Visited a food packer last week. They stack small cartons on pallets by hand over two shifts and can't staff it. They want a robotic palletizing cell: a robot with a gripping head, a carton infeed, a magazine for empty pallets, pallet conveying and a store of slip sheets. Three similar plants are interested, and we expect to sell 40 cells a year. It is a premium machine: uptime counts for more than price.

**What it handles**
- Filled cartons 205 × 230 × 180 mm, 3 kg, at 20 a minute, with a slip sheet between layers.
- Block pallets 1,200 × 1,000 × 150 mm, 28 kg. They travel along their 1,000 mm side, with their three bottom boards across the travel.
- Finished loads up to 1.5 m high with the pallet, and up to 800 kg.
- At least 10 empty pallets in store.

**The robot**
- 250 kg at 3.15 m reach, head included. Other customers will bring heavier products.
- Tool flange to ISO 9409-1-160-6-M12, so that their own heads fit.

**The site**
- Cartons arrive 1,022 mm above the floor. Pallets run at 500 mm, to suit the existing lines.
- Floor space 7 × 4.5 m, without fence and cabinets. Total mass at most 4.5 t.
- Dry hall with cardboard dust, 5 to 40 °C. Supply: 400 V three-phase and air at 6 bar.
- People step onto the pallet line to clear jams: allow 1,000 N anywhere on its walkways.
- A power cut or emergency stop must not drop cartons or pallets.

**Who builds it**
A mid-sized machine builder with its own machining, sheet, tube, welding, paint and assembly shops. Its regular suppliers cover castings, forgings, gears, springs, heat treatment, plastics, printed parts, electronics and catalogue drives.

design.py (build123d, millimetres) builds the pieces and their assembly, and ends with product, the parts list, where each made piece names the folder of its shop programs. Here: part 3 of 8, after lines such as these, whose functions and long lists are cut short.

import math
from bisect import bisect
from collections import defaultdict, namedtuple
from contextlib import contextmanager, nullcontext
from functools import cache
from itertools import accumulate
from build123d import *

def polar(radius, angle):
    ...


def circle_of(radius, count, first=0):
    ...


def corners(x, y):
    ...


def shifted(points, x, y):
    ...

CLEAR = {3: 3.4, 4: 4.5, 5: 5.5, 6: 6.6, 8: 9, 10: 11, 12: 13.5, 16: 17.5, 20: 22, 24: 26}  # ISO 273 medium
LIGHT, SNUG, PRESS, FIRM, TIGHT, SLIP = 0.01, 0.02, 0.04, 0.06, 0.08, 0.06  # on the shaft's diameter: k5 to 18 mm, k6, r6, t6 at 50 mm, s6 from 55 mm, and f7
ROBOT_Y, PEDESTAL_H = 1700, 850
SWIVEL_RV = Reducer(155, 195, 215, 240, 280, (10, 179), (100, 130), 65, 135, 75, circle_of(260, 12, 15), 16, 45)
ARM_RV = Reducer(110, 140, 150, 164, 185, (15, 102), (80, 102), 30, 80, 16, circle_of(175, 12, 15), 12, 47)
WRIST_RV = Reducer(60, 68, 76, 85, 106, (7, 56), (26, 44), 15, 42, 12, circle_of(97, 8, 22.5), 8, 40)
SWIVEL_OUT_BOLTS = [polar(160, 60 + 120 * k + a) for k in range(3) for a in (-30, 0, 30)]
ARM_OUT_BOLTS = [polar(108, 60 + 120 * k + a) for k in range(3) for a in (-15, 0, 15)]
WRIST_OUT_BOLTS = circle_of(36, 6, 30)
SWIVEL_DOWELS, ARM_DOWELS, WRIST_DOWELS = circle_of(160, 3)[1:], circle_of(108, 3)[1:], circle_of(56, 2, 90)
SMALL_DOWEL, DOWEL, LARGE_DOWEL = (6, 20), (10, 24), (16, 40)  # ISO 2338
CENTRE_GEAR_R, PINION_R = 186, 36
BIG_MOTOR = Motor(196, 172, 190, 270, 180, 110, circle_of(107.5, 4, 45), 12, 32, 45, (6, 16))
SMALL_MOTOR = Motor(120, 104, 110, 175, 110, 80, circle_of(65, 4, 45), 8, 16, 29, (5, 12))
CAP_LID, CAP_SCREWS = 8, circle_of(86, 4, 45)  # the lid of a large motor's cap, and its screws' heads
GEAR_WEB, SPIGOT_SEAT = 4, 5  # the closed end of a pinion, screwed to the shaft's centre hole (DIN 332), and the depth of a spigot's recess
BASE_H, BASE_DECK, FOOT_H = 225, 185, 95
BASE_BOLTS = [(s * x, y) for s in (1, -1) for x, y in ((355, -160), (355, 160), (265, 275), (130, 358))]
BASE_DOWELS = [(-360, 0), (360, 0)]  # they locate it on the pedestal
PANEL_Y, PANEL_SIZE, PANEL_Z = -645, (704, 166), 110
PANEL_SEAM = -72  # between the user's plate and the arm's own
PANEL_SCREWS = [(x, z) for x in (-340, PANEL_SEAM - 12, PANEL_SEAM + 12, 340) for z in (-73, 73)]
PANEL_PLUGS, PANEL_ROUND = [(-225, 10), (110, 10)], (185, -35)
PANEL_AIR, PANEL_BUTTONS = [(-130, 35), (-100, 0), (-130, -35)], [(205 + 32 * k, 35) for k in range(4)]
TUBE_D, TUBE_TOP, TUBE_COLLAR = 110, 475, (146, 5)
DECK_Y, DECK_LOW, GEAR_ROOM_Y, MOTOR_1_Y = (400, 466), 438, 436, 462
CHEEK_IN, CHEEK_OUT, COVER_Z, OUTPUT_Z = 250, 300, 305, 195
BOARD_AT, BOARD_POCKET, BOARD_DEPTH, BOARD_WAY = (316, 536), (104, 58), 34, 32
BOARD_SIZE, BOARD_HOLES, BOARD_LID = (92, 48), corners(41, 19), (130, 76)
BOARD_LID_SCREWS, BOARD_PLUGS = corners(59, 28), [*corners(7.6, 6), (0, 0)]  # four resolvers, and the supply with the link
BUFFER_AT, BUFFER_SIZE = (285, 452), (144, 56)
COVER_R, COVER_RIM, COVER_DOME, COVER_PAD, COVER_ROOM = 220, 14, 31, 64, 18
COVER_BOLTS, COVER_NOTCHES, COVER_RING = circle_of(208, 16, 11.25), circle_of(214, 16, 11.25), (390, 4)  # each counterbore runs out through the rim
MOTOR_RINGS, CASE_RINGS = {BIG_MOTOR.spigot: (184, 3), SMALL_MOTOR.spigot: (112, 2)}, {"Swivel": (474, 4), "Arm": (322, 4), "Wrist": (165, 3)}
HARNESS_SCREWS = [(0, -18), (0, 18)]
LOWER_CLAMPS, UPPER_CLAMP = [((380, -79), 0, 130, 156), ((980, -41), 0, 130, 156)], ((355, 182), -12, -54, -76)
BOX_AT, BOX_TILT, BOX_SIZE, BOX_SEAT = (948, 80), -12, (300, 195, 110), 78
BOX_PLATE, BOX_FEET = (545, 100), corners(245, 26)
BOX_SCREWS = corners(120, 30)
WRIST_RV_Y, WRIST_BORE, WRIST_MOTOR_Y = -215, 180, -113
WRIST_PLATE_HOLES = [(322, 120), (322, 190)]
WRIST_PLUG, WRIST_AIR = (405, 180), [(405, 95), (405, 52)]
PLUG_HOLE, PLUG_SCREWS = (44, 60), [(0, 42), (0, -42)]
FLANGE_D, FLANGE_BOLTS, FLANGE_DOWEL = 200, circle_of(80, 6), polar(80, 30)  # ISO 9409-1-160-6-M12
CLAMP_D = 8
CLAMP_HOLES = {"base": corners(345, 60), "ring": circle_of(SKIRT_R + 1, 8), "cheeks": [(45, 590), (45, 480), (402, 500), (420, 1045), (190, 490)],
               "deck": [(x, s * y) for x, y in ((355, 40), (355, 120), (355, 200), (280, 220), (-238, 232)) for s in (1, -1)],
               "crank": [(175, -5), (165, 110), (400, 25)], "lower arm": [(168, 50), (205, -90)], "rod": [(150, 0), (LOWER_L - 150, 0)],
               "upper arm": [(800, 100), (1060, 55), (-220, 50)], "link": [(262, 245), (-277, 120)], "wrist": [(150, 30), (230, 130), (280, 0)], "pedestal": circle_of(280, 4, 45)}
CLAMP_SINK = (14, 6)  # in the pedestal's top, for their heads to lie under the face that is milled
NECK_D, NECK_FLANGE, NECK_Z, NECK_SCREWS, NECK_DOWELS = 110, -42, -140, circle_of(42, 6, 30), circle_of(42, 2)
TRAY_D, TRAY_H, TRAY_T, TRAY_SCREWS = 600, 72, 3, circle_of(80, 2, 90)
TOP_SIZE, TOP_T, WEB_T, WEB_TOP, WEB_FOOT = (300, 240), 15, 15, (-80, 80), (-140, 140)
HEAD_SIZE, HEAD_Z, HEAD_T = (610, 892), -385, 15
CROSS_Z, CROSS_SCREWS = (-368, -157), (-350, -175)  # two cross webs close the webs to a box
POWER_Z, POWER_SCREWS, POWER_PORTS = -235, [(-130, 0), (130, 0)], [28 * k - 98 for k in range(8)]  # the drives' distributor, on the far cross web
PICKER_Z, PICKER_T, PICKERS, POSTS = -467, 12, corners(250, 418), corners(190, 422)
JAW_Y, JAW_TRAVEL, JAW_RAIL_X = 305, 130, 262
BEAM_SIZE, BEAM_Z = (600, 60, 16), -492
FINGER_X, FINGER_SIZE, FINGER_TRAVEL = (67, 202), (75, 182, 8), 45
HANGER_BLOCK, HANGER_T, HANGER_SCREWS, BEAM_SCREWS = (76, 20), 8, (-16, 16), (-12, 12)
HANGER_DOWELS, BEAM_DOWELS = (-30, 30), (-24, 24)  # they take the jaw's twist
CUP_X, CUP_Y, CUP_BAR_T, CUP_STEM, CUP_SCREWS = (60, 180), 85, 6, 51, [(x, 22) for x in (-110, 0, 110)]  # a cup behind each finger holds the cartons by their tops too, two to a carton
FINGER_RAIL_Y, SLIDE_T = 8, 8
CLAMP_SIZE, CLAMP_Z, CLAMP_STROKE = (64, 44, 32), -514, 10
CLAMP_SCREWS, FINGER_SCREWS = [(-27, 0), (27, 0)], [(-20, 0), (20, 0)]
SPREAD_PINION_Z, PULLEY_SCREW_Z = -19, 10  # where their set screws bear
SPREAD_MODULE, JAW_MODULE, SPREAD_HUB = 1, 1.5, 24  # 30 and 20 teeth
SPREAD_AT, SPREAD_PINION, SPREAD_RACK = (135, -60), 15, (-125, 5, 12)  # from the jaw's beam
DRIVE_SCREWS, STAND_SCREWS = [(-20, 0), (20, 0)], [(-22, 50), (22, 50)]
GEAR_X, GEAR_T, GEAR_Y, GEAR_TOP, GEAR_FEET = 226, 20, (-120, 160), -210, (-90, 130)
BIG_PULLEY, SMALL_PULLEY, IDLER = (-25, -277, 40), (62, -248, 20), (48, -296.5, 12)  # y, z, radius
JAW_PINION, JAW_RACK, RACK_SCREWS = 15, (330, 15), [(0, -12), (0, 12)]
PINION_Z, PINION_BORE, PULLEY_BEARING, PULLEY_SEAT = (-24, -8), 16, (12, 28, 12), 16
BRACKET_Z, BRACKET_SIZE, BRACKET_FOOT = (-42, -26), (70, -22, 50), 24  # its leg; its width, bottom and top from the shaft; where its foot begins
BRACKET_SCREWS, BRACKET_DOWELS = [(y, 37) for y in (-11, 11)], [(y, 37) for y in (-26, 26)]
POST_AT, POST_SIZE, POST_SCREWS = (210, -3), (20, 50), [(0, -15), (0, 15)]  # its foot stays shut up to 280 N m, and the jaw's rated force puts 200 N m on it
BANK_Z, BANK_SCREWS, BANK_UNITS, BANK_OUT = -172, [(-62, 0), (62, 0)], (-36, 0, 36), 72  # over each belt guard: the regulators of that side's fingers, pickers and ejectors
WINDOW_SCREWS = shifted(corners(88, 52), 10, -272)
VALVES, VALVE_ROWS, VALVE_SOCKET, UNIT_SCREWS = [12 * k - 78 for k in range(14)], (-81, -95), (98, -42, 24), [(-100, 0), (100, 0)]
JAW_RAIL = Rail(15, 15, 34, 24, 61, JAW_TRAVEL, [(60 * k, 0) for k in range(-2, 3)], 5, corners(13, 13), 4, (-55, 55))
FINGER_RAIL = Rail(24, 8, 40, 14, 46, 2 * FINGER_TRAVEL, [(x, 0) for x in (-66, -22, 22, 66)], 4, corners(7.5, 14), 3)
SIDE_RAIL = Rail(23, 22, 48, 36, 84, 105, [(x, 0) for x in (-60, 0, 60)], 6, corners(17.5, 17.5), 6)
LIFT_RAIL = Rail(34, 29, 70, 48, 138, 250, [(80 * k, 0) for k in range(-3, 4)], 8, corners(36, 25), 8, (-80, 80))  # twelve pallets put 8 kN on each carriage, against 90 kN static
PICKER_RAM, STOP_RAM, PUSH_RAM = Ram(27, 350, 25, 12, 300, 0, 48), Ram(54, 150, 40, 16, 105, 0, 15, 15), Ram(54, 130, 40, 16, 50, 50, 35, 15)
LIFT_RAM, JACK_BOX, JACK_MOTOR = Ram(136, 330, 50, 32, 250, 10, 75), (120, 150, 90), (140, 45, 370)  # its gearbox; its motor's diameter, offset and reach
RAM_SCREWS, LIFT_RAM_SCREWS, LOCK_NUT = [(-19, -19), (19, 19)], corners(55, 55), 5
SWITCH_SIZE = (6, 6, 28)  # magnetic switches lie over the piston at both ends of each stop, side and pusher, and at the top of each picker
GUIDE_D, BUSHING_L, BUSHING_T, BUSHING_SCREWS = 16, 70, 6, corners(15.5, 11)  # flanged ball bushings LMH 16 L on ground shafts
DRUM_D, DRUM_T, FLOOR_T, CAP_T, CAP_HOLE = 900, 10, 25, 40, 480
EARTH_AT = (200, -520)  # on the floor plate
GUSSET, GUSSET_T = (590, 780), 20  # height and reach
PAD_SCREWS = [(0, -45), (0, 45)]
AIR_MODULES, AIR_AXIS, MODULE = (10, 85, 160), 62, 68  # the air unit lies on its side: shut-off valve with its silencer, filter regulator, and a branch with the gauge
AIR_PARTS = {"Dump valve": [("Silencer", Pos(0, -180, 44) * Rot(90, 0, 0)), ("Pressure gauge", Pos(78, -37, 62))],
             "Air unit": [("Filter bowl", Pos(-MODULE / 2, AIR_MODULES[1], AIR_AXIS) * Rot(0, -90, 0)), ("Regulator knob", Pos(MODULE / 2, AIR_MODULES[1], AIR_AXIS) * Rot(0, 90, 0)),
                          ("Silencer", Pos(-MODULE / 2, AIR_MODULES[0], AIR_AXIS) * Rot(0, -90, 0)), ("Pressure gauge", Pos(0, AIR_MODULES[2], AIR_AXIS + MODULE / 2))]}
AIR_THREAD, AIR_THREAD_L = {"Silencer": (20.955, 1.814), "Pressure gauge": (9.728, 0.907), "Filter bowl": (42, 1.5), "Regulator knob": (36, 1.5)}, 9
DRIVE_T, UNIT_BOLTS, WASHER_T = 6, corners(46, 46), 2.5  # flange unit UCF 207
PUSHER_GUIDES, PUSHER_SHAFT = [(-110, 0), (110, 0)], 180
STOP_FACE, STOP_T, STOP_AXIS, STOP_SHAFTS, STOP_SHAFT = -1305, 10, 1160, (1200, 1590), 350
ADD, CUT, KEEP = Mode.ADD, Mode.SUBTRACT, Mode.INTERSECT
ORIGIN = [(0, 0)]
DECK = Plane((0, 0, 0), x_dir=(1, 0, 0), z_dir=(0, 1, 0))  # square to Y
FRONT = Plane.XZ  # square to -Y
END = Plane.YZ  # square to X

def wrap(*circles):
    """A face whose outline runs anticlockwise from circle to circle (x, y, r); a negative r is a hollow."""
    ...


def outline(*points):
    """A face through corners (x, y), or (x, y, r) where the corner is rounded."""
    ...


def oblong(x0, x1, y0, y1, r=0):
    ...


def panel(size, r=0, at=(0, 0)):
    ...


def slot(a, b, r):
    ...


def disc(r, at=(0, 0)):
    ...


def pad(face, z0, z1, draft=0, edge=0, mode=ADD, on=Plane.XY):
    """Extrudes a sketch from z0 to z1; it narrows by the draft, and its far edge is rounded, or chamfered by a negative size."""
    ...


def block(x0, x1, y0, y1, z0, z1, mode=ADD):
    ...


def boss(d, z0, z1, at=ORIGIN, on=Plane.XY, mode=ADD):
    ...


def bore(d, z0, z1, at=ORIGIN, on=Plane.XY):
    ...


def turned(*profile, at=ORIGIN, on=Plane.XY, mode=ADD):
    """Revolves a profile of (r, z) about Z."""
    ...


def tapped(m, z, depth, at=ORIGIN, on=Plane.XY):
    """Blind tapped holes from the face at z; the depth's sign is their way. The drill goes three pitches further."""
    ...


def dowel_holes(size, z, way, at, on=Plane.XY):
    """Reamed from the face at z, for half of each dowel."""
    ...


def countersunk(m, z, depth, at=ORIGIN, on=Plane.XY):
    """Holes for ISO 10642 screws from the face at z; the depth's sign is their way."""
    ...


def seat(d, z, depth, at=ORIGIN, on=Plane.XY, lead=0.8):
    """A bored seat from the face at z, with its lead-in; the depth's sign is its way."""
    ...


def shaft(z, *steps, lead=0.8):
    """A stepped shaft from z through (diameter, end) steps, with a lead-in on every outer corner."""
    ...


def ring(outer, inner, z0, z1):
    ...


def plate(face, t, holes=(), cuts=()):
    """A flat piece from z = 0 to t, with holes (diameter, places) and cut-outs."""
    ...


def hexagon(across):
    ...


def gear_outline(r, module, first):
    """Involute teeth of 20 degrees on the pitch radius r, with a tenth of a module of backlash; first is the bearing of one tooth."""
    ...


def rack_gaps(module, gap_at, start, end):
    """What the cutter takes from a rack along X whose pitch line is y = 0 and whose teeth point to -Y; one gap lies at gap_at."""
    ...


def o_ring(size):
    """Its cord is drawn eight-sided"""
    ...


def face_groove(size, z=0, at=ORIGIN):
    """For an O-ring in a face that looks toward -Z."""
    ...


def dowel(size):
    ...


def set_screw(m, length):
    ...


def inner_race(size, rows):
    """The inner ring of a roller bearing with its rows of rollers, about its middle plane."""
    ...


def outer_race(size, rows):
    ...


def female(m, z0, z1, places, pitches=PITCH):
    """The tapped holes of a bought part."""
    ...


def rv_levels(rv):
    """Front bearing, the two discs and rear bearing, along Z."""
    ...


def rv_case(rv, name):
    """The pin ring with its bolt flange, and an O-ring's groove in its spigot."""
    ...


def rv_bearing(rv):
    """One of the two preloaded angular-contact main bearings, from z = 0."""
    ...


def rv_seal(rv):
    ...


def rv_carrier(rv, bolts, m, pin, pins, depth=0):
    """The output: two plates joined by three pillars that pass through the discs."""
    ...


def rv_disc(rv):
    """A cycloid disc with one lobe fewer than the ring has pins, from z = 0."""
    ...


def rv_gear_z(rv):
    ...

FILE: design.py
def rv_crank(rv):
    """A crankshaft with its two needle-bearing throws and its spur gear."""
    levels = rv_levels(rv)
    with BuildPart() as part:
        boss(round(rv.pins / 6), levels[0][0], rv_gear_z(rv)[1])
        for low, high in levels[1:3]:
            boss(round(rv.pins / 4), low, high)
        boss(2 * (rv.cranks - rv.sun), *rv_gear_z(rv))
    return part.part


def keyway(d):
    """Width of the key to DIN 6885, and how far it stands from the axis."""
    return {16: (5, 10), 20: (6, 12.5), 32: (10, 19), 35: (10, 20.5)}[d]


def keyed_bore(d, z0, z1):
    width, reach = keyway(d)
    bore(d, z0, z1)
    block(0, reach + 0.3, -width / 2, width / 2, z0, z1, CUT)


def input_gear(r, hub, z0, z1, motor):
    """A hub is keyed on the motor's shaft; the teeth of a small gear stand on a stem beyond it."""
    with BuildPart() as part:
        boss(2 * r - 0.5, z0, z1)
        boss(hub, -motor.nose - GEAR_WEB, z1)
        keyed_bore(motor.shaft, -motor.nose, z1)
        bore(CLEAR[motor.centre[0]], z0, z1)
        bore(2 * motor.centre[0], z0 - 1, -motor.nose - GEAR_WEB)
    return part.part


def make_swivel_pin_ring():
    return rv_case(SWIVEL_RV, "Swivel")


def make_swivel_carrier():
    return rv_carrier(SWIVEL_RV, SWIVEL_OUT_BOLTS, 20, LARGE_DOWEL, SWIVEL_DOWELS, 36)


def make_swivel_disc():
    return rv_disc(SWIVEL_RV)


def make_swivel_crankshaft():
    return rv_crank(SWIVEL_RV)


def make_swivel_main_bearing():
    return rv_bearing(SWIVEL_RV)


def make_swivel_oil_seal():
    return rv_seal(SWIVEL_RV)


def make_arm_pin_ring():
    return rv_case(ARM_RV, "Arm")


def make_arm_carrier():
    return rv_carrier(ARM_RV, ARM_OUT_BOLTS, 16, LARGE_DOWEL, ARM_DOWELS)


def make_arm_disc():
    return rv_disc(ARM_RV)


def make_arm_crankshaft():
    return rv_crank(ARM_RV)


def make_arm_main_bearing():
    return rv_bearing(ARM_RV)


def make_arm_oil_seal():
    return rv_seal(ARM_RV)


def make_wrist_pin_ring():
    return rv_case(WRIST_RV, "Wrist")


def make_wrist_carrier():
    return rv_carrier(WRIST_RV, WRIST_OUT_BOLTS, 12, DOWEL, WRIST_DOWELS, 20)


def make_wrist_disc():
    return rv_disc(WRIST_RV)


def make_wrist_crankshaft():
    return rv_crank(WRIST_RV)


def make_wrist_main_bearing():
    return rv_bearing(WRIST_RV)


def make_wrist_oil_seal():
    return rv_seal(WRIST_RV)


def make_centre_gear():
    low = DECK_Y[0] + 8 - BASE_H
    with BuildPart() as part:
        boss(2 * SWIVEL_RV.hollow - 0.1, rv_levels(SWIVEL_RV)[3][0], low)
        boss(2 * SWIVEL_RV.sun - 0.5, rv_gear_z(SWIVEL_RV)[0], low)
        boss(2 * CENTRE_GEAR_R - 0.5, low, low + 22)
        boss(2 * SWIVEL_RV.hollow + 12, SWIVEL_RV.length - 25.95, SWIVEL_RV.length - 14.05)
        bore(TUBE_D + 6, 0, low + 22)
    return part.part


def make_swivel_pinion():
    return input_gear(PINION_R, 52, DECK_Y[0] + 8 - MOTOR_1_Y, -7, BIG_MOTOR)


def make_arm_input_gear():
    return input_gear(ARM_RV.sun, 52, OUTPUT_Z + rv_gear_z(ARM_RV)[0] - COVER_Z - COVER_PAD, -7, BIG_MOTOR)


def make_wrist_input_gear():
    return input_gear(WRIST_RV.sun, 28, WRIST_RV_Y + rv_gear_z(WRIST_RV)[0] - WRIST_MOTOR_Y, -6, SMALL_MOTOR)


# ---------------------------------------------------------------- arm: servomotors, bought with brake and resolver
def motor_scale(motor):
    """Lengths and diameters as parts of the large motor's."""
    return motor.length / BIG_MOTOR.length, motor.body / BIG_MOTOR.body


def motor_frame(motor):
    k, q = motor_scale(motor)
    half, cut = motor.body / 2, 0.24 * motor.body
    with BuildPart() as part:
        pad(panel((motor.flange, motor.flange), 14 * q), 0, round(20 * k))
        boss(motor.spigot, -4, 0)
        pad(outline(*[p for x, y in corners(1, 1) for p in [(x * half, y * (half - cut)), (x * (half - cut), y * half)][::x * y]]), 0, 112 * k)
        boss(motor.cap - 8, 112 * k, 180 * k)
        bore(156 * q, 24 * k, 160 * k)
        bore(72 * q, 6 * k, 180 * k)
        bore(motor.shaft + 3.2, -4, 6 * k)
        bore(CLEAR[motor.bolt], 0, round(20 * k), motor.bolts)
        face_groove(MOTOR_RINGS[motor.spigot])
    return part.part


def motor_stator(motor):
    k, q = motor_scale(motor)
    with BuildPart() as part:
        boss(156 * q, 48 * k, 136 * k)
        boss(146 * q, 28 * k, 156 * k)
        bore(108 * q, 28 * k, 156 * k)
        add(ring(110 * q, 96 * q, 48 * k, 136 * k))
        bore(96 * q, 0, 160 * k)
    return part.part


def motor_rotor(motor):
    """Shaft with key, magnet pack, brake disc and the resolver's rotor."""
    k, q = motor_scale(motor)
    width, reach = keyway(motor.shaft)
    with BuildPart() as part:
        shaft(-motor.nose, (motor.shaft, -5), (motor.shaft + 3, 23 * k + 0.1), (motor.shaft + 10, 48 * k), (94 * q, 136 * k), (motor.shaft + 10, 162 * k - 0.1),
              (motor.shaft + 3, 188 * k), (110 * q, 194 * k), (20 * q, 230 * k), (30 * q, 250 * k), lead=0.5)
        block(0, reach, -width / 2, width / 2, 3 - motor.nose, -8)
        bore(motor.centre[0], -motor.nose, motor.centre[1] - motor.nose)
    return part.part


def centre_hole(motor):
    return female(motor.centre[0], -motor.nose, motor.centre[1] - motor.nose, ORIGIN)


def motor_bearing(motor):
    k, q = motor_scale(motor)
    with BuildPart() as part:
        add(ring(72 * q, motor.shaft + 3.06, 0, 17 * k))
        for z in (0, 15 * k):
            add(ring(63 * q, 46 * q + 3, z, z + 2 * k), mode=CUT)
    return part.part


def motor_brake(motor):
    """Spring-applied, released by 24 V; it takes the rotor's disc between its plates."""
    k, q = motor_scale(motor)
    with BuildPart() as part:
        add(ring(138 * q, 44 * q, 180 * k, 226 * k))
        bore(114 * q, 188 * k - 0.2, 194 * k + 0.2)
    return part.part


def motor_resolver(motor):
    k, q = motor_scale(motor)
    with BuildPart() as part:
        add(ring(62 * q, 31 * q, 226 * k, 252 * k))
        block(-24 * q, 24 * q, -60 * q, -24 * q, 226 * k, 252 * k)  # the keyed sockets of both leads, under the cap
    return part.part


def motor_cap(motor):
    """The sealed cap over brake and resolver; the power and signal cables enter from -Y. The large one has eight sides and a screwed lid."""
    k, q = motor_scale(motor)
    r = motor.cap / 2
    with BuildPart() as part:
        if motor is SMALL_MOTOR:
            turned((0, motor.length), (r - 4, motor.length), (r, motor.length - 4), (r, 112 * k), (0, 112 * k))
            pad(oblong(-38, 38, motor.length - 68, motor.length - 4, 6), r - 14, r + 26, edge=4, on=FRONT)
            bore(2 * r - 8, 112 * k, motor.length - 4)
            bore(12, motor.length - 70, motor.length - 40, [(x, -r - 13) for x in (-14, 14)])
        else:
            seam = motor.length - CAP_LID
            for half, low, high, edge in ((r, 112 * k, seam - 1, 0), (r - 1, seam - 1, seam, 0), (r, seam, motor.length, 4)):
                pad(outline(*[(*p, 16) for p in circle_of(half / math.cos(math.pi / 8), 8, 22.5)]), low, high, edge=edge)
            boss(7, motor.length, motor.length + 2, CAP_SCREWS)
            bore(2 * r - 8, 112 * k, motor.length - 4)
            bore(18, r - 12, r + 2, [(x, 242) for x in (-13, 13)], FRONT)
    return part.part


def make_big_motor_frame():
    return motor_frame(BIG_MOTOR)


def make_big_motor_stator():
    return motor_stator(BIG_MOTOR)


def make_big_motor_rotor():
    return motor_rotor(BIG_MOTOR)


def make_big_motor_bearing():
    return motor_bearing(BIG_MOTOR)


def make_big_motor_brake():
    return motor_brake(BIG_MOTOR)


def make_big_motor_resolver():
    return motor_resolver(BIG_MOTOR)


def make_big_motor_cap():
    return motor_cap(BIG_MOTOR)


def make_small_motor_frame():
    return motor_frame(SMALL_MOTOR)


def make_small_motor_stator():
    return motor_stator(SMALL_MOTOR)


def make_small_motor_rotor():
    return motor_rotor(SMALL_MOTOR)


def make_small_motor_bearing():
    return motor_bearing(SMALL_MOTOR)


def make_small_motor_brake():
    return motor_brake(SMALL_MOTOR)


def make_small_motor_resolver():
    return motor_resolver(SMALL_MOTOR)


def make_small_motor_cap():
    return motor_cap(SMALL_MOTOR)


# ---------------------------------------------------------------- arm: fittings and electrics
def make_cover_ring():
    return o_ring(COVER_RING)


def screw_plug():
    with BuildPart() as part:
        shaft(-10, (20, 0), (36, 7), lead=0.5)
        pad(hexagon(10), 0, 7, mode=CUT)
    return part.part


def make_oil_plug():
    return screw_plug()


def make_drain_plug():
    return screw_plug()


def make_taper_plug():
    return set_screw(10, 8)


def make_large_dowel():
    return dowel(LARGE_DOWEL)


def make_diamond_pin():
    """The mate of a large dowel, which lies along X from it. Its upper half bears only on two lands across that line, and so allows 0.3 mm either way along it"""
    (d, length), land, play = LARGE_DOWEL, 2.4, 0.1
    with BuildPart() as part:
        shaft(0, (d, length / 2), (d - play, length), lead=0.1 * d)
        for s in (-1, 1):
            pad(outline(*[(s * x, y) for x, y in ((land / 2, -d / 2), (d, -d / 2), (d, d / 2), (land / 2, d / 2), (d / 2 - 3, 0))]), length / 2, length, mode=CUT)
    return part.part


def harness_clamp(reach):
    """z = 0 lies on its pad; five cables pass along X, side by side about z = reach."""
    with BuildPart() as part:
        pad(panel((24, 56), 4), 0, 20)
        pad(panel((24, 26), 4), 20, reach + 34)
        pad(slot((0, reach - 23), (0, reach + 23), 5.5), -12, 12, mode=CUT, on=END)
        bore(10, 0, 20, HARNESS_SCREWS)
    return part.part


def make_short_harness_clamp():
    return harness_clamp(-UPPER_CLAMP[2])


def make_long_harness_clamp():
    return harness_clamp(LOWER_CLAMPS[0][2])


def make_bumper():
    with BuildPart() as part:
        turned((0, -16), (5, -16), (5, 0), (25, 0), (23.2, 21), (20, 24), (0, 24))
    return part.part


def grommet(hole, inner, length):
    with BuildPart() as part:
        shaft(-3, (hole + 8, 0), (hole + 0.2, length), lead=0.5)
        seat(inner, -3, length + 3)
    return part.part


def make_board_grommet():
    return grommet(BOARD_WAY, 24, COVER_Z - BOARD_DEPTH - CHEEK_IN)


def make_power_bush():
    return grommet(18, 12, 5)


def make_signal_bush():
    return grommet(18, 6, 5)


def make_hose_grommet():
    return grommet(16, 10, 6)


def make_frame_plug():
    return plate(panel(BUFFER_SIZE, BUFFER_SIZE[1] / 2 - 2), 10)


def panel_part(x0, x1):
    within = lambda places: [p for p in places if x0 < p[0] < x1]
    holes = [(CLEAR[6], within(PANEL_SCREWS)), (16.5, within(PANEL_AIR + [PANEL_ROUND] + PANEL_BUTTONS)), (4, shifted(PLUG_SCREWS, *within(PANEL_PLUGS)[0]))]
    return plate(oblong(x0, x1, -PANEL_SIZE[1] / 2, PANEL_SIZE[1] / 2, 6), 4, holes, [panel(PLUG_HOLE, 3, within(PANEL_PLUGS)[0])])


def make_connector_panel():
    return panel_part(PANEL_SEAM + 1, PANEL_SIZE[0] / 2)


def make_user_panel():
    return panel_part(-PANEL_SIZE[0] / 2, PANEL_SEAM - 1)


def make_wrist_panel():
    face = outline((305, 100, 5), (352, 100, 3), (352, 26, 5), (458, 26, 5), (458, 236, 5), (352, 236, 5), (352, 210, 3), (305, 210, 5))
    return plate(face, 4, [(CLEAR[8], WRIST_PLATE_HOLES), (16.5, WRIST_AIR), (4, shifted(PLUG_SCREWS, *WRIST_PLUG))], [panel(PLUG_HOLE, 3, WRIST_PLUG)])


def hooded_plug(height):
    """A keyed bulkhead socket with its latched hood; the cable leaves the hood's end."""
    with BuildPart() as part:
        pad(panel((58, 98), 5), 0, 5)
        pad(panel((PLUG_HOLE[0] - 2, PLUG_HOLE[1] - 2), 3), -22, 0)
        pad(panel((54, 70), 6), 5, height, 3, 6)
        block(-34, 34, -20, 20, 14, 30)
        boss(32, height, height + 16)
        bore(CLEAR[4], 0, 5, PLUG_SCREWS)
    return part.part


def make_power_plug():
    return hooded_plug(84)


def make_user_plug():
    return hooded_plug(48)


def bulkhead(d, length):
    with BuildPart() as part:
        shaft(-22, (16, 0), (d, length - 12), (d - 8, length), lead=0.5)
        pad(hexagon(d + 2), 0, 7)
        bore(9, -22, length)
    return part.part


def make_air_coupling():
    return bulkhead(20, 46)


def make_signal_plug():
    return bulkhead(28, 66)


def make_brake_button():
    with BuildPart() as part:
        shaft(-30, (12, -22), (16, 0), (22, 3), (13, 7), lead=0.4)
    return part.part


def make_measurement_board():
    """It carries the sockets of the four resolvers, and a CR2032 cell that keeps their turn counts"""
    return plate(panel(BOARD_SIZE, 2), 1.6, [(3.2, BOARD_HOLES)])


def make_board_lid():
    return plate(panel(BOARD_LID, 6), 2, [(CLEAR[4], BOARD_LID_SCREWS), (4.2, BOARD_HOLES)])


def make_standoff():
    return ring(4.2, 3, 0, 8)


def make_box_plate():
    return plate(panel(BOX_PLATE, 6), 4, [(CLEAR[8], BOX_FEET), (CLEAR[5], BOX_SCREWS)])


def make_junction_box():
    length, width, height = BOX_SIZE
    with BuildPart() as part:
        pad(panel((length - 6, width - 6), 4), 0, height - 18)
        pad(panel((length, width), 6), height - 18, height, edge=3)
        pad(panel((length - 10, width - 10), 2), 2, height - 2, mode=CUT)
        boss(12, 0, 12, BOX_SCREWS)
        bore(5, 0, 10, BOX_SCREWS)
        block(-100, 100, -18, 18, 2, 45)
        pad(panel((40, 34), 5, (0, 62)), height, height + 4)
        bore(16, -length / 2, 12 - length / 2, [(y, 60) for y in (-40, 0, 40)], END)
        bore(16, length / 2 - 12, length / 2, [(55, 40)], END)
    return part.part


# ---------------------------------------------------------------- bought motion parts of head and cell
def flange(at, length, angle, r, t):
    """A bend along X of the frame at, whose Y leads off the sheet's edge; gives the plane of the next panel."""
    lift = r + t if angle > 0 else -r
    hinge = Axis((0, 0, lift), (math.copysign(1, angle), 0, 0))
    with BuildPart() as bend:
        revolve(FRONT * oblong(0, length, 0, t), hinge, abs(angle))
    add(at * bend.part)
    return Plane(at * Pos(0, 0, lift) * Rot(angle, 0, 0) * Pos(0, 0, -lift))


def rail_section(rail, play):
    w, h, neck = rail.width / 2 + play, rail.height, 0.36 * rail.width + play
    half = [(w, 0), (w, 0.45 * h + play), (neck, 0.5 * h + play), (neck, 0.7 * h - play), (w, 0.75 * h - play), (w, h + play)]
    return outline(*half, *[(-y, z) for y, z in half[::-1]])


def profile_rail(rail):
    """Along X, tapped from below, with a stop at each end."""
    half = (rail.travel + rail.car_l) / 2 + rail.cars[-1]
    with BuildPart() as part:
        pad(rail_section(rail, 0), -half - 6, half + 6, on=END)
        for s in (-1, 1):
            block(s * half, s * (half + 6), -rail.width / 2, rail.width / 2, 0, rail.height + 3)
        bore(rail.m, 0, round(0.75 * rail.height), rail.holes)
    return part.part


def carriage(rail):
    with BuildPart() as part:
        block(-rail.car_l / 2, rail.car_l / 2, -rail.car_w / 2, rail.car_w / 2, 0.3 * rail.height, rail.car_h)
        pad(rail_section(rail, 0.05), -rail.car_l, rail.car_l, mode=CUT, on=END)
        bore(rail.car_m, rail.car_h - 1.75 * rail.car_m, rail.car_h, rail.car_holes)
    return part.part


def car_screws(rail):
    return [p for x in rail.cars for p in shifted(rail.car_holes, x, 0)]


def ram_barrel(ram):
    """An air cylinder behind z = 0; its rod leaves along +Z."""
    with BuildPart() as part:
        if ram is PICKER_RAM:
            shaft(-ram.length - 14, (16, -ram.length), (ram.side, 0), (20, 14), lead=0.5)
        else:
            pad(panel((ram.side, ram.side), 6), -ram.length, 0)
            bore(6, -14, 0, RAM_SCREWS)
        bore(ram.bore, -ram.stroke - 36, -22)
        bore(ram.rod + 0.1, -22, 14)
    return part.part


def ram_rod(ram):
    """Piston and rod, drawn in; the rod ends in an M10 thread, and is screwed into its load by two flats."""
    with BuildPart() as part:
        shaft(-ram.stroke - 36, (ram.bore - 0.1, -ram.stroke - 22), (ram.rod, ram.reach), (10, ram.reach + ram.thread), lead=0.5)
        if ram is PICKER_RAM:
            bore(4, -ram.stroke - 36, ram.reach + ram.thread)  # the vacuum's way to the cup
        else:
            for s in (-1, 1):
                block(s * (ram.rod / 2 - 1.5), s * ram.rod, -ram.rod, ram.rod, ram.reach - 8, ram.reach - 2, CUT)
    return part.part


def switch_places(ram):
    """Along the barrel: over the piston when it is in, and when it is out."""
    return [-ram.stroke - 29, -29][:1 if ram is PICKER_RAM else 2]


def make_cylinder_switch():
    """It comes fixed on its cylinder, whose wall is z = 0."""
    high, wide, length = SWITCH_SIZE
    with BuildPart() as part:
        pad(panel((length, wide), 1), 0, high)
    return part.part


def make_lock_nut():
    return plate(hexagon(16), LOCK_NUT, [(10, ORIGIN)])


def make_ball_bushing():
    """Its flange lies on z = 0."""
    with BuildPart() as part:
        pad((disc(24) & panel((50, 34))).faces()[0], 0, BUSHING_T)
        boss(28, 0, BUSHING_L)
        seat(GUIDE_D, 0, BUSHING_L, lead=0.5)
        bore(CLEAR[4], 0, BUSHING_T, BUSHING_SCREWS)
    return part.part


def guide_shaft(length):
    with BuildPart() as part:
        shaft(0, (GUIDE_D - SLIP, length))
        bore(8, 0, 20)
        bore(8, length - 20, length)
    return part.part


def end_threads(length):
    return female(8, 0, 20, ORIGIN) + female(8, length, length - 20, ORIGIN)


def make_pusher_shaft():
    return guide_shaft(PUSHER_SHAFT)


def make_stop_shaft():
    return guide_shaft(STOP_SHAFT)


def make_wide_washer():
    return ring(24, 8.4, 0, 2)


def make_washer():
    return ring(24, 13, 0, WASHER_T)


def make_jaw_rail():
    return profile_rail(JAW_RAIL)


def make_jaw_carriage():
    return carriage(JAW_RAIL)


def make_finger_rail():
    return profile_rail(FINGER_RAIL)


def make_finger_carriage():
    return carriage(FINGER_RAIL)


def make_side_rail():
    return profile_rail(SIDE_RAIL)


def make_side_carriage():
    return carriage(SIDE_RAIL)


def make_lift_rail():
    return profile_rail(LIFT_RAIL)


def make_lift_carriage():
    return carriage(LIFT_RAIL)


def make_picker_cylinder():
    return ram_barrel(PICKER_RAM)


def make_picker_rod():
    return ram_rod(PICKER_RAM)


def make_stop_cylinder():
    return ram_barrel(STOP_RAM)


def make_stop_rod():
    return ram_rod(STOP_RAM)


def make_pusher_cylinder():
    return ram_barrel(PUSH_RAM)


def make_pusher_rod():
    return ram_rod(PUSH_RAM)


def make_lift_jack():
    """Foot, guard tube, worm gearbox and brake motor, behind z = 0; the screw leaves along +Z."""
    ram, (wide, deep, high), (d, offset, reach) = LIFT_RAM, JACK_BOX, JACK_MOTOR
    with BuildPart() as part:
        pad(panel((ram.side, ram.side), 6), -ram.length, 18 - ram.length)
        boss(90, 18 - ram.length, -high)
        block(-wide / 2, wide / 2, -wide / 2, deep - wide / 2, -high, 0)
        for across, start, end in ((80, wide / 2, 110), (d, 110, reach - 70), (d - 16, reach - 70, reach)):
            boss(across, start, end, [(offset, -high / 2)], END)
        block(150, 240, offset - 40, offset + 40, -high / 2 - d / 2 - 35, -high / 2)
        bore(12, -ram.length, 18 - ram.length, LIFT_RAM_SCREWS)
        bore(ram.bore, -ram.stroke - 36, -22)
        bore(ram.rod + 0.1, -22, 0)
    return part.part


def make_lift_screw():
    """Its stop collar runs in the guard tube; its ball track is left off"""
    return ram_rod(LIFT_RAM)


# ---------------------------------------------------------------- head
def make_head_neck():
    with BuildPart() as part:
        shaft(NECK_Z, (NECK_D, NECK_FLANGE), (FLANGE_D, 0), (100 - SLIP, 7))
        bore(58, NECK_Z, 7)
        bore(CLEAR[12], NECK_FLANGE, 0, FLANGE_BOLTS)
        bore(10, -14, 0, [FLANGE_DOWEL])
        tapped(10, NECK_Z, 22, NECK_SCREWS)
        dowel_holes(DOWEL, NECK_Z, 1, NECK_DOWELS)
        tapped(6, NECK_FLANGE, 16, TRAY_SCREWS)
    return part.part


def make_dowel():
    return dowel(DOWEL)


def make_small_dowel():
    return dowel(SMALL_DOWEL)


def make_tray_floor():
    return plate(disc(TRAY_D / 2 - TRAY_T), TRAY_T, [(NECK_D + 2, ORIGIN), (CLEAR[12], FLANGE_BOLTS), (CLEAR[6], TRAY_SCREWS)], [slot((-20, -150), (110, -130), 32)])


def make_tray_rim():
    return ring(TRAY_D, TRAY_D - 2 * TRAY_T, 0, TRAY_H)


def make_top_plate():
    with BuildPart() as part:
        add(plate(panel(TOP_SIZE), TOP_T, [(50, ORIGIN), (CLEAR[10], NECK_SCREWS), (DOWEL[0], NECK_DOWELS)]))
        for s in (-1, 1):
            tapped(8, s * TOP_SIZE[0] / 2, -s * 20, [(y, TOP_T / 2) for y in WEB_TOP], END)
            tapped(6, s * TOP_SIZE[1] / 2, -s * 14, [(x, TOP_T / 2) for x, _ in UNIT_SCREWS], FRONT)
    return part.part


def make_web_plate():
    """Drawn in y and z of the head."""
    foot, half = HEAD_Z + HEAD_T, TOP_SIZE[1] / 2
    with BuildPart() as part:
        add(plate(outline((-160, foot), (160, foot), (160, -300, 20), (half, NECK_Z, 4), (-half, NECK_Z, 4), (-160, -300, 20)), WEB_T,
                  [(CLEAR[8], [(y, NECK_Z - TOP_T / 2) for y in WEB_TOP] + cross_screws()), (6, shifted(BANK_SCREWS, 0, BANK_Z))], [oblong(-98, 98, -335, -190, 16)]))
        tapped(8, foot, 20, [(y, -WEB_T / 2) for y in WEB_FOOT], DECK)
    return part.part


def cross_screws():
    return [(s * (TOP_SIZE[1] - WEB_T) / 2, z) for s in (-1, 1) for z in CROSS_SCREWS]


def make_cross_web():
    """Drawn in x and z of the head; the hoses pass its window."""
    half = TOP_SIZE[0] / 2
    with BuildPart() as part:
        add(plate(oblong(-half, half, *CROSS_Z), WEB_T, [(6, shifted(POWER_SCREWS, 0, POWER_Z))], [oblong(-112, 112, -352, -215, 16)]))
        for s in (-1, 1):
            tapped(8, s * half, -s * 20, [(z, WEB_T / 2) for z in CROSS_SCREWS], END)
    return part.part


def jaw_rail_at():
    return [(s * JAW_RAIL_X, -JAW_Y + JAW_TRAVEL / 2 + JAW_RAIL.cars[-1]) for s in (-1, 1)]


def both_ways(points):
    return [(s * x, s * y) for s in (1, -1) for x, y in points]


def make_head_frame():
    webs, rails = both_ways([((TOP_SIZE[0] + WEB_T) / 2, y) for y in WEB_FOOT]), both_ways([(x, y + along) for x, y in jaw_rail_at() for along, _ in JAW_RAIL.holes])
    holes = [(CLEAR[8], webs + POSTS + both_ways([(GEAR_X + GEAR_T / 2, y) for y in GEAR_FEET])), (CLEAR[5], rails), (PICKER_RAM.side + 1, PICKERS)]
    return plate(panel(HEAD_SIZE, 12), HEAD_T, holes, [panel((230, 230), 20), oblong(-226, 226, 151, 404, 5), oblong(-226, 226, -404, -151, 5)])


def make_picker_frame():
    window = outline((-244, -380, 8), (-222, -406, 8), (222, -406, 8), (244, -380, 8), (244, 380, 8), (222, 406, 8), (-222, 406, 8), (-244, 380, 8))
    return plate(panel((544, HEAD_SIZE[1]), 16), PICKER_T, [(CLEAR[8], POSTS), (20, PICKERS)], [window])


def make_frame_post():
    with BuildPart() as part:
        shaft(PICKER_Z + PICKER_T, (24, HEAD_Z))
        tapped(8, PICKER_Z + PICKER_T, 20)
        tapped(8, HEAD_Z, -20)
    return part.part


def make_suction_cup():
    with BuildPart() as part:
        turned((5, 0), (9, 0), (9, 12), (15, 17), (10, 22), (16, 30), (14, 30), (4, 18), (2, 18), (2, 11), (5, 11))
    return part.part


def make_cup_bar():
    """It lies on the jaw's beam, and reaches round the rack's post."""
    half = [(122, 14, 4), (122, CUP_Y - 14, 10), (CUP_X[1] + 14, CUP_Y - 14, 6), (CUP_X[1] + 14, CUP_Y + 14, 6)]
    return plate(outline(*half, *[(-x, *rest) for x, *rest in half[::-1]]), CUP_BAR_T, [(CLEAR[5], CUP_SCREWS), (12, cup_places())])


def cup_places():
    return [(x, CUP_Y) for x in sorted(s * x for s in (-1, 1) for x in CUP_X)]


def make_cup_stem():
    """z = 0 lies on the cup's fitting; its hoses plug in at the top."""
    with BuildPart() as part:
        shaft(-10, (10, 0), (16, CUP_STEM), (12, CUP_STEM + CUP_BAR_T), (10, CUP_STEM + 18), lead=0.5)
        pad(hexagon(17), CUP_STEM - 8, CUP_STEM)
        bore(4, -10, CUP_STEM + 14)
    return part.part


def make_hanger_block():
    """It lies on both carriages, the outer one at the origin, where the hanger is screwed to its +Y face; the other hand is the same block turned over."""
    (width, t), reach, half = HANGER_BLOCK, BEAM_SIZE[0] / 2 - JAW_RAIL_X, JAW_RAIL.cars[-1]
    with BuildPart() as part:
        add(plate(oblong(-width / 2, 2 * half + 22, -22, reach), t, [(CLEAR[4], shifted(car_screws(JAW_RAIL), half, 0))]))
        tapped(8, reach, -16, [(x, -t / 2) for x in HANGER_SCREWS], DECK)
        bore(SMALL_DOWEL[0], reach, reach - 13, [(x, -t / 2) for x in HANGER_DOWELS], DECK)
    return part.part


def make_jaw_hanger():
    """Y leads down from the carriage."""
    half, beam = HANGER_BLOCK[0] / 2, HEAD_Z - JAW_RAIL.car_h - BEAM_Z - BEAM_SIZE[2] / 2
    face = outline((-half, 0, 3), (half, 0, 3), (half, 96, 5), (16, 125, 5), (-16, 125, 5), (-half, 96, 5))
    rows = lambda upper, lower: [(x, HANGER_BLOCK[1] / 2) for x in upper] + [(x, beam) for x in lower]
    return plate(face, HANGER_T, [(CLEAR[8], rows(HANGER_SCREWS, BEAM_SCREWS)), (SMALL_DOWEL[0], rows(HANGER_DOWELS, BEAM_DOWELS))])


def make_jaw_beam():
    length, width, t = BEAM_SIZE
    with BuildPart() as part:
        pad(panel((length, width)), 0, t)
        for s in (-1, 1):
            tapped(8, s * length / 2, -s * 18, [(y, t / 2) for y in BEAM_SCREWS], END)
            bore(SMALL_DOWEL[0], s * length / 2, s * (length / 2 - 13), [(y, t / 2) for y in BEAM_DOWELS], END)
            bore(CLEAR[4], 0, t, shifted(FINGER_RAIL.holes, s * FINGER_X[1], FINGER_RAIL_Y))
            bore(5, 0, t, shifted(CLAMP_SCREWS, s * FINGER_X[0], -6) + shifted(STAND_SCREWS, s * SPREAD_AT[0], SPREAD_AT[1] - 8))
        bore(5, 0, t, CUP_SCREWS)
        countersunk(8, 0, t, shifted(POST_SCREWS, *POST_AT))
    return part.part


def make_finger_spacer():
    return plate(panel((CLAMP_SIZE[0], 30)), BEAM_Z - CLAMP_Z, [(CLEAR[5], CLAMP_SCREWS)])

def make_finger_slide():
    """It joins carriage, clamp cylinder and rack; the other hand is the same plate turned over."""
    start, end, rack = SPREAD_RACK
    line = SPREAD_AT[1] + SPREAD_PINION
    face = outline((34, 28, 3), (-34, 28, 3), (-34, line + rack + 1, 3), (start, line + rack + 1, 2), (start, line, 2), (34, line, 3))
    with BuildPart() as part:
        add(plate(face, SLIDE_T, [(CLEAR[3], rack_holes()), (5, shifted(CLAMP_SCREWS, 0, -6))]))
        for z, way in ((0, 1), (SLIDE_T, -1)):
            countersunk(3, z, way * SLIDE_T, shifted(FINGER_RAIL.car_holes, 0, FINGER_RAIL_Y))
    return part.part


def rack_holes():
    return [(x, SPREAD_AT[1] + SPREAD_PINION + SPREAD_RACK[2] / 2) for x in (-100, -20)]


def make_finger_rack():
    """The origin lies between its screws, and a gap of its teeth beside it."""
    start, end, side = SPREAD_RACK
    half = (end - start) / 2
    with BuildPart() as part:
        add(plate(panel((end - start, side), 0, (0, -SPREAD_MODULE)), side, [(3, [(-40, 0), (40, 0)])]))
        pad(Pos(0, -side / 2) * rack_gaps(SPREAD_MODULE, 0, 2 - half, half - 2), 0, side, mode=CUT)
    return part.part


def flatted(d):
    return (disc(d / 2) & oblong(-d, 0.4 * d, -d, d)).faces()[0]


def make_finger_pinion():
    """Its bore has a flat, and its hub the set screw."""
    z = SPREAD_PINION_Z
    with BuildPart() as part:
        pad(gear_outline(SPREAD_PINION, SPREAD_MODULE, 90), z - 18, z - 6)
        boss(SPREAD_HUB, z - 6, z + 6)
        pad(flatted(10), z - 18, z + 6, mode=CUT)
        bore(4, 0, SPREAD_HUB / 2, [(0, z)], END)
    return part.part


def make_set_screw():
    return set_screw(4, 8)


def make_drive_stand():
    return plate(oblong(-30, 30, -28, 52, 5), 8, [(26, ORIGIN), (CLEAR[5], DRIVE_SCREWS + shifted(STAND_SCREWS, 0, -8))])


def make_drive_gearhead():
    with BuildPart() as part:
        boss(52, 0, 70)
        bore(10.1, 0, 70)
        bore(30.1, 30, 50)
        bore(5, 0, 12, DRIVE_SCREWS)
    return part.part


def make_drive_motor():
    with BuildPart() as part:
        pad(panel((58, 58), 6), 70, 150)
    return part.part


def make_drive_electronics():
    with BuildPart() as part:
        pad(panel((62, 66), 5), 150, 255, edge=3)
        boss(15, 31, 48, [(y, 235) for y in (-14, 14)], END)
    return part.part


def make_drive_output():
    with BuildPart() as part:
        pad(flatted(10), -42, -13)
        shaft(-13, (10, 30.05), (30, 49.95), (10, 68), lead=0)
    return part.part


def make_clamp_cylinder():
    """It hangs under z = 0 and pushes along +Y."""
    width, length, height = CLAMP_SIZE
    rods = [(x, -height / 2) for x in (-11, 11)]
    with BuildPart() as part:
        block(-width / 2, width / 2, -length / 2, length / 2, -height, 0)
        boss(24, length / 2, length / 2 + 4, [(0, -height / 2)], FRONT)
        bore(16, -10, CLAMP_STROKE - 2, rods, FRONT)
        bore(8.1, -length / 2, -10, rods, FRONT)
        bore(CLEAR[5], -height, 0, CLAMP_SCREWS)
    return part.part


def make_clamp_plunger():
    width, length, height = CLAMP_SIZE
    rods = [(x, -height / 2) for x in (-11, 11)]
    with BuildPart() as part:
        block(-width / 2, width / 2, length / 2 + 1, length / 2 + 9, 2 - height, -2)
        boss(8, -length / 2 - 1, 0, rods, FRONT)
        boss(15.9, 0, CLAMP_STROKE - 2, rods, FRONT)
        bore(5, -length / 2 - 9, -length / 2 - 1, shifted(FINGER_SCREWS, 0, -height / 2), FRONT)
    return part.part


def make_finger():
    """Coated with a black friction paint; the origin lies between its screws."""
    width, length, t = FINGER_SIZE
    return plate(oblong(-width / 2, width / 2, 14 - length, 14, 3), t, [(CLEAR[5], FINGER_SCREWS)])


def jaw_rack_z():
    return BIG_PULLEY[1] - JAW_PINION - JAW_RACK[1]


def make_rack_post():
    low = BEAM_Z + BEAM_SIZE[2]
    with BuildPart() as part:
        pad(panel(POST_SIZE), low, jaw_rack_z())
        tapped(8, low, 22, POST_SCREWS)
        tapped(6, jaw_rack_z(), -14, RACK_SCREWS)
    return part.part


def make_jaw_rack():
    """Its pitch line lies at z = side; the end that is screwed to the post has no teeth."""
    (length, side), back = JAW_RACK, POST_SIZE[1] / 2
    mesh = BIG_PULLEY[0] + JAW_Y - POST_AT[1]
    with BuildPart() as part:
        add(plate(oblong(-side / 2, side / 2, -back, length - back), side, [(CLEAR[6], RACK_SCREWS)]))
        block(-side / 2, side / 2, back, length - back, side, side + JAW_MODULE)
        pad(rack_gaps(JAW_MODULE, mesh, back + 3, length - back - 3), -side, side, mode=CUT, on=Plane((0, 0, side), (0, 1, 0), (-1, 0, 0)))
    return part.part


def make_jaw_pinion():
    """Its bore has a flat."""
    with BuildPart() as part:
        pad(gear_outline(JAW_PINION, JAW_MODULE, -90), *PINION_Z)
        pad(flatted(PINION_BORE), *PINION_Z, mode=CUT)
    return part.part


def make_pinion_bracket():
    """From the shaft's axis on the gear plate's inner face; it reaches over the pinion."""
    (width, low, high), (back, leg) = BRACKET_SIZE, BRACKET_Z
    with BuildPart() as part:
        block(-width / 2, width / 2, low, high, back, leg)
        block(-width / 2, width / 2, BRACKET_FOOT, high, leg, 0)
        seat(PULLEY_BEARING[1], back, leg - back)
        bore(CLEAR[6], back, 0, BRACKET_SCREWS)
        bore(SMALL_DOWEL[0], back, 0, BRACKET_DOWELS)
    return part.part


def guide_screws():
    return [(BIG_PULLEY[0] + y, jaw_rack_z() - 12) for y in (-14, 14)]


def make_rack_guide():
    return plate(panel((44, 24), 0, (BIG_PULLEY[0], jaw_rack_z() - 12.1)), 24, [(CLEAR[5], guide_screws())])


def make_gear_plate():
    """Drawn in y and z of the head; z = 0 is its inner face."""
    foot = HEAD_Z + HEAD_T
    with BuildPart() as part:
        pad(oblong(*GEAR_Y, foot, GEAR_TOP), 0, GEAR_T)
        seat(PULLEY_BEARING[1], GEAR_T, -PULLEY_SEAT, [BIG_PULLEY[:2]])
        bore(24, 0, GEAR_T, [BIG_PULLEY[:2], SMALL_PULLEY[:2]])
        bore(CLEAR[5], 0, GEAR_T, shifted([(y, x) for x, y in DRIVE_SCREWS], *SMALL_PULLEY[:2]))
        bore(10, GEAR_T - 6, GEAR_T, shifted([(y, x) for x, y in DRIVE_SCREWS], *SMALL_PULLEY[:2]))
        bore(6, 0, GEAR_T, [IDLER[:2]])
        bore(5, 0, GEAR_T, guide_screws())
        bore(6, 0, GEAR_T, shifted(BRACKET_SCREWS, *BIG_PULLEY[:2]))
        dowel_holes(SMALL_DOWEL, 0, 1, shifted(BRACKET_DOWELS, *BIG_PULLEY[:2]))
        tapped(8, foot, 20, [(y, -GEAR_T / 2) for y in GEAR_FEET], DECK)
        tapped(4, GEAR_TOP, -10, [(y, -GEAR_T / 2) for y in GEAR_FEET], DECK)
    return part.part


def make_pulley_bearing_inner():
    return inner_race(PULLEY_BEARING, 2)


def make_pulley_bearing_outer():
    return outer_race((PULLEY_BEARING[0], 27.97, PULLEY_BEARING[2]), 2)  # at the low end of its tolerance, for the retaining compound


def pulley_shaft_blank():
    with BuildPart() as part:
        shaft(BRACKET_Z[0], (12 + LIGHT, BRACKET_Z[1]), (PINION_BORE + SNUG, PINION_Z[1]), (20, 0), (16, GEAR_T - PULLEY_SEAT), (12 + LIGHT, GEAR_T + 22), lead=0.5)
    return part.part


def make_pulley_shaft():
    with BuildPart() as part:
        add(pulley_shaft_blank())
        block(0.4 * PINION_BORE, 9, -9, 9, BRACKET_Z[1], PINION_Z[1], CUT)
        block(4.8, 7, -7, 7, GEAR_T + 2, GEAR_T + 22, CUT)
    return part.part


def pulley(r, bore_d):
    with BuildPart() as part:
        shaft(2, (2 * r + 7, 3.5), (2 * r, 19.5), (2 * r + 7, 21), lead=0.2)
        pad(flatted(bore_d), 2, 21, mode=CUT)
        bore(4, 0, r + 1, [(0, PULLEY_SCREW_Z)], END)
        if r > 30:
            add(ring(2 * r - 14, 30, 15, 21), mode=CUT)
    return part.part


def make_large_pulley():
    return pulley(BIG_PULLEY[2], 12)


def make_small_pulley():
    return pulley(SMALL_PULLEY[2], 10)


def make_timing_belt():
    grown = [(y, z, r + 2.5) for y, z, r in (BIG_PULLEY, SMALL_PULLEY)]
    return plate(wrap(*grown), 15, cuts=[wrap(BIG_PULLEY, SMALL_PULLEY)])


def make_belt_roller():
    with BuildPart() as part:
        shaft(-12, (6, 0), (12, 4), (2 * IDLER[2], 19), lead=0.4)
    return part.part


def make_belt_guard():
    """z = 0 is the inside of its face, which has the window."""
    t, r, depth, low = 1.5, 1.5, GEAR_T + 26, -332
    with BuildPart() as part:
        add(plate(oblong(*GEAR_Y, low, GEAR_TOP - r), t, [(CLEAR[3], WINDOW_SCREWS)], [oblong(-72, 92, -322, -222, 12)]))
        top = flange(Pos(GEAR_Y[0], GEAR_TOP - r), GEAR_Y[1] - GEAR_Y[0], -90, r, t)
        pad(oblong(0, GEAR_Y[1] - GEAR_Y[0], 0, depth - r), 0, t, on=top)
        bore(CLEAR[4], 0, t, [(y - GEAR_Y[0], depth - r - GEAR_T / 2) for y in GEAR_FEET], top)
        for at in (Pos(GEAR_Y[0], low) * Rot(0, 0, 90), Pos(GEAR_Y[1], GEAR_TOP - 6) * Rot(0, 0, -90)):
            side = flange(at, GEAR_TOP - 6 - low, -90, r, t)
            pad(oblong(0, GEAR_TOP - 6 - low, 0, depth - r), 0, t, on=side)
    return part.part


def make_guard_window():
    return plate(oblong(-85, 105, -331, -213, 6), 2, [(CLEAR[3], WINDOW_SCREWS)])


def make_valve_terminal():
    """It hangs on the top plate's edge at z = 0."""
    with BuildPart() as part:
        pad(oblong(-115, 115, -104, 10, 3), 0, 8)
        pad(oblong(-88, 88, -104, 6, 3), 8, 40)
        for x in VALVES:
            block(x - 5, x + 5, -70, 2, 40, 62)
        boss(10, 40, 52, [(x, y) for x in VALVES for y in VALVE_ROWS])
        boss(12, 88, VALVE_SOCKET[0], [VALVE_SOCKET[1:]], END)  # M12 socket to IEC 61076-2-101
        bore(CLEAR[6], 0, 8, UNIT_SCREWS)
    return part.part


def make_link_master():
    with BuildPart() as part:
        pad(oblong(-115, 115, -50, 10, 3), 0, 8)
        pad(oblong(-88, 88, -50, 10, 3), 8, 32)
        boss(14, 32, 52, [(40 * k - 60, y) for k in range(4) for y in (-36, -6)])
        bore(CLEAR[6], 0, 8, UNIT_SCREWS)
    return part.part


def make_regulator_bank():
    """It hangs on a web plate at z = 0, with Y up. Each regulator has its body, its knob and two push-in fittings."""
    with BuildPart() as part:
        block(-72, 72, -28, 12, 0, 6)
        block(-54, 54, -28, -14, 6, BANK_OUT + 18)
        for x in BANK_UNITS:
            pad(Pos(x, -BANK_OUT) * chamfered(30, 30, 5), -14, 2, on=DECK)
            pad(Pos(x, -BANK_OUT) * hexagon(18), 2, 18, on=DECK)
            boss(10, BANK_OUT - 26, BANK_OUT + 26, [(x, -6)])
        bore(CLEAR[6], 0, 6, BANK_SCREWS)
    return part.part


def make_drive_distributor():
    """Its sockets are the supply's, the bus's, and one with a fuse of its own for each of the six drives."""
    with BuildPart() as part:
        pad(panel((284, 30), 3), 0, 8)
        pad(panel((230, 54), 3), 0, 32)
        boss(18, 32, 52, [(x, 0) for x in POWER_PORTS])
        bore(CLEAR[6], 0, 8, POWER_SCREWS)
    return part.part


# ---------------------------------------------------------------- pedestal
def make_floor_plate():
    half = round(GUSSET[1] / math.sqrt(2)) + 40
    anchors = [p for x, y in corners(1, 1) for p in ((x * (half - 60), y * (half - 220)), (x * (half - 220), y * (half - 60)))]
    return plate(panel((2 * half, 2 * half), 60), FLOOR_T, [(32, anchors), (600, ORIGIN), (10, [EARTH_AT])])


def make_earth_lug():
    with BuildPart() as part:
        add(plate(wrap((0, 0, 10), (0, -18, 5)), 2, [(10.5, ORIGIN)]))
        boss(9, 16, 38, [(0, 4.5)], FRONT)
    return part.part


def make_pedestal_drum():
    return ring(DRUM_D, DRUM_D - 2 * DRUM_T, 0, PEDESTAL_H - CAP_T - FLOOR_T)


def make_pedestal_top():
    """The base's seat is faced after welding, flat within 0.2 mm"""
    with BuildPart() as part:
        add(plate(disc(DRUM_D / 2 + 6), CAP_T, [(24, BASE_BOLTS), (LARGE_DOWEL[0], BASE_DOWELS), (CAP_HOLE, ORIGIN), (CLAMP_D, CLAMP_HOLES["pedestal"])]))
        d, depth = CLAMP_SINK
        bore(d, CAP_T - depth, CAP_T, CLAMP_HOLES["pedestal"])
        with Locations(*[(*at, CAP_T - depth) for at in CLAMP_HOLES["pedestal"]]):
            Cone(0, d / 2, 0.3 * d, align=(Align.CENTER, Align.CENTER, Align.MAX), mode=CUT)
    return part.part


def make_gusset():
    height, reach = GUSSET
    return plate(outline((DRUM_D / 2, FLOOR_T), (reach, FLOOR_T), (reach, FLOOR_T + 30), (DRUM_D / 2 + 35, height), (DRUM_D / 2, height)), GUSSET_T)


def make_mounting_pad():
    return plate(panel((40, 120)), 16, [(6, PAD_SCREWS)])


def pad_foot():
    """The strip by which a unit is screwed to its pad."""
    add(plate(panel((40, 116), 4), 6, [(CLEAR[6], PAD_SCREWS)]))


def air_seats(unit):
    return [(at, *AIR_THREAD[part]) for part, at in AIR_PARTS[unit]]


def air_ports(unit):
    for at, d, _ in air_seats(unit):
        bore(d, -AIR_THREAD_L - 1, 0, on=Plane(at))


def air_nipple(part):
    boss(AIR_THREAD[part][0], -AIR_THREAD_L, 0)


def air_threads(unit):
    return [{"male": False, "d": d, "pitch": pitch, "from": list(at.position), "to": list((at * Pos(0, 0, -AIR_THREAD_L - 1)).position)} for at, d, pitch in air_seats(unit)]


def make_air_receiver():
    upright = Plane((0, 0, 104), (1, 0, 0), (0, 1, 0))
    with BuildPart() as part:
        pad_foot()
        block(-16, 16, 54, 260, 0, 6)
        block(-16, 16, 180, 260, 6, 26)
        turned((0, 100), (30, 100), (72, 120), (86, 150), (86, 580, 40), (30, 615), (9, 617), (9, 680), (0, 680), on=upright)
        turned((0, 104), (30, 104), (70, 123), (83, 151), (83, 558), (66, 588), (30, 611), (0, 611), on=upright, mode=CUT)
    return part.part


def chamfered(w, h, c):
    return outline(*[(sx * x, sy * y) for sx, sy in corners(1, 1) for x, y in ((w / 2, h / 2 - c), (w / 2 - c, h / 2))[::sx * sy]])


def make_dump_valve():
    """Two valve blocks in series, their ports, and the elbow for the gauge."""
    with BuildPart() as part:
        pad_foot()
        pad(Pos(0, -44) * chamfered(60, 62, 8), -180, 5, on=DECK)
        for low, high in ((-180, -88), (-82, 5)):
            pad(Pos(0, -44) * chamfered(68, 70, 9), low, high, on=DECK)
        block(-16, 16, -34, 5, 6, 12)
        block(-24, 4, -170, -96, 79, 80)
        pad(Pos(-37, 48) * hexagon(24), 34, 48, on=END)
        boss(14, 48, 78, [(-37, 48)], END)
        boss(18, 38, 62, [(78, -37)])
        bore(14, 6, 90, PAD_SCREWS)
        air_ports("Dump valve")
    return part.part


def make_valve_solenoids():
    """Both coils in one cover, with the plug on top."""
    with BuildPart() as part:
        pad(Pos(0, -48) * chamfered(64, 56, 6), 5, 36, on=DECK)
        block(-32, -9, 36, 54, 26, 70)
        block(9, 32, 36, 54, 26, 70)
        pad(Pos(10, -48) * chamfered(42, 40, 4), 54, 100, on=DECK)
    return part.part


def make_silencer():
    """A sleeve in a cage of three hoops and eight bars, along Z."""
    d, length = 48, 95
    with BuildPart() as part:
        air_nipple("Silencer")
        pad(hexagon(d - 14), 0, 10)
        boss(d - 6, 10, length)
        for z in (10, length / 2 + 2, length - 6):
            boss(d, z, z + 6)
        with PolarLocations(d / 2 - 3, 8), Locations((0, 0, length / 2 + 5)):
            Box(4, 3, length - 12)
    return part.part


def make_pressure_gauge():
    """Case, bezel and hand, from its back."""
    with BuildPart() as part:
        air_nipple("Pressure gauge")
        boss(50, 0, 22)
        bore(43, 18, 22)
        pad(outline((-5, -2), (13, 13), (-2, -5)), 18, 20)
    return part.part


def make_air_unit():
    """Three modules on their couplers, the inlet below."""
    with BuildPart() as part:
        pad_foot()
        block(-20, 20, -30, 30, 6, AIR_AXIS - MODULE / 2)
        for y in AIR_MODULES:
            pad(Pos(y, AIR_AXIS) * chamfered(MODULE, MODULE, 10), -MODULE / 2, MODULE / 2, on=END)
        pad(Pos(0, -AIR_AXIS) * chamfered(50, 50, 6), AIR_MODULES[0] - MODULE / 2, AIR_MODULES[2] + MODULE / 2 + 6, on=DECK)
        pad(Pos(0, -AIR_AXIS) * hexagon(24), -40, AIR_MODULES[0] - MODULE / 2, on=DECK)
        boss(16, -62, -40, [(0, -AIR_AXIS)], DECK)
        boss(40, MODULE / 2, MODULE / 2 + 22, [(AIR_MODULES[0], AIR_AXIS)], END)
        bore(14, 6, 120, PAD_SCREWS)
        air_ports("Air unit")
    return part.part


def make_filter_bowl():
    """Its guard has four sight slots, and its end the drain."""
    with BuildPart() as part:
        air_nipple("Filter bowl")
        turned((0, 0), (30, 0), (30, 18), (27, 18), (27, 92), (18, 104), (7, 104), (7, 118), (0, 118))
        with PolarLocations(27, 4, 45), Locations((0, 0, 58)):
            Box(6, 10, 50, mode=CUT)
    return part.part


def make_regulator_knob():
    with BuildPart() as part:
        air_nipple("Regulator knob")
        boss(52, 0, 22)
        pad(outline(*[polar(22 - 2 * (k % 2), 15 * k) for k in range(24)]), 22, 62)
    return part.part


def make_field_block():
    with BuildPart() as part:
        pad_foot()
        pad(oblong(-28, 28, -110, 100, 4), 6, 30)
        boss(14, 30, 52, [(x, y) for x in (-16, 16) for y in (-90, -20, 20, 80)])
        bore(12, 6, 60, PAD_SCREWS)
    return part.part


# ---------------------------------------------------------------- chain conveyors
def channel(w, h, wall, length):
    """Along X from 0, its back at z = 0, open toward +Z."""
    with BuildPart() as part:
        block(0, length, -w / 2, w / 2, 0, h)
        block(0, length, wall - w / 2, w / 2 - wall, wall, h, CUT)
    return part.part
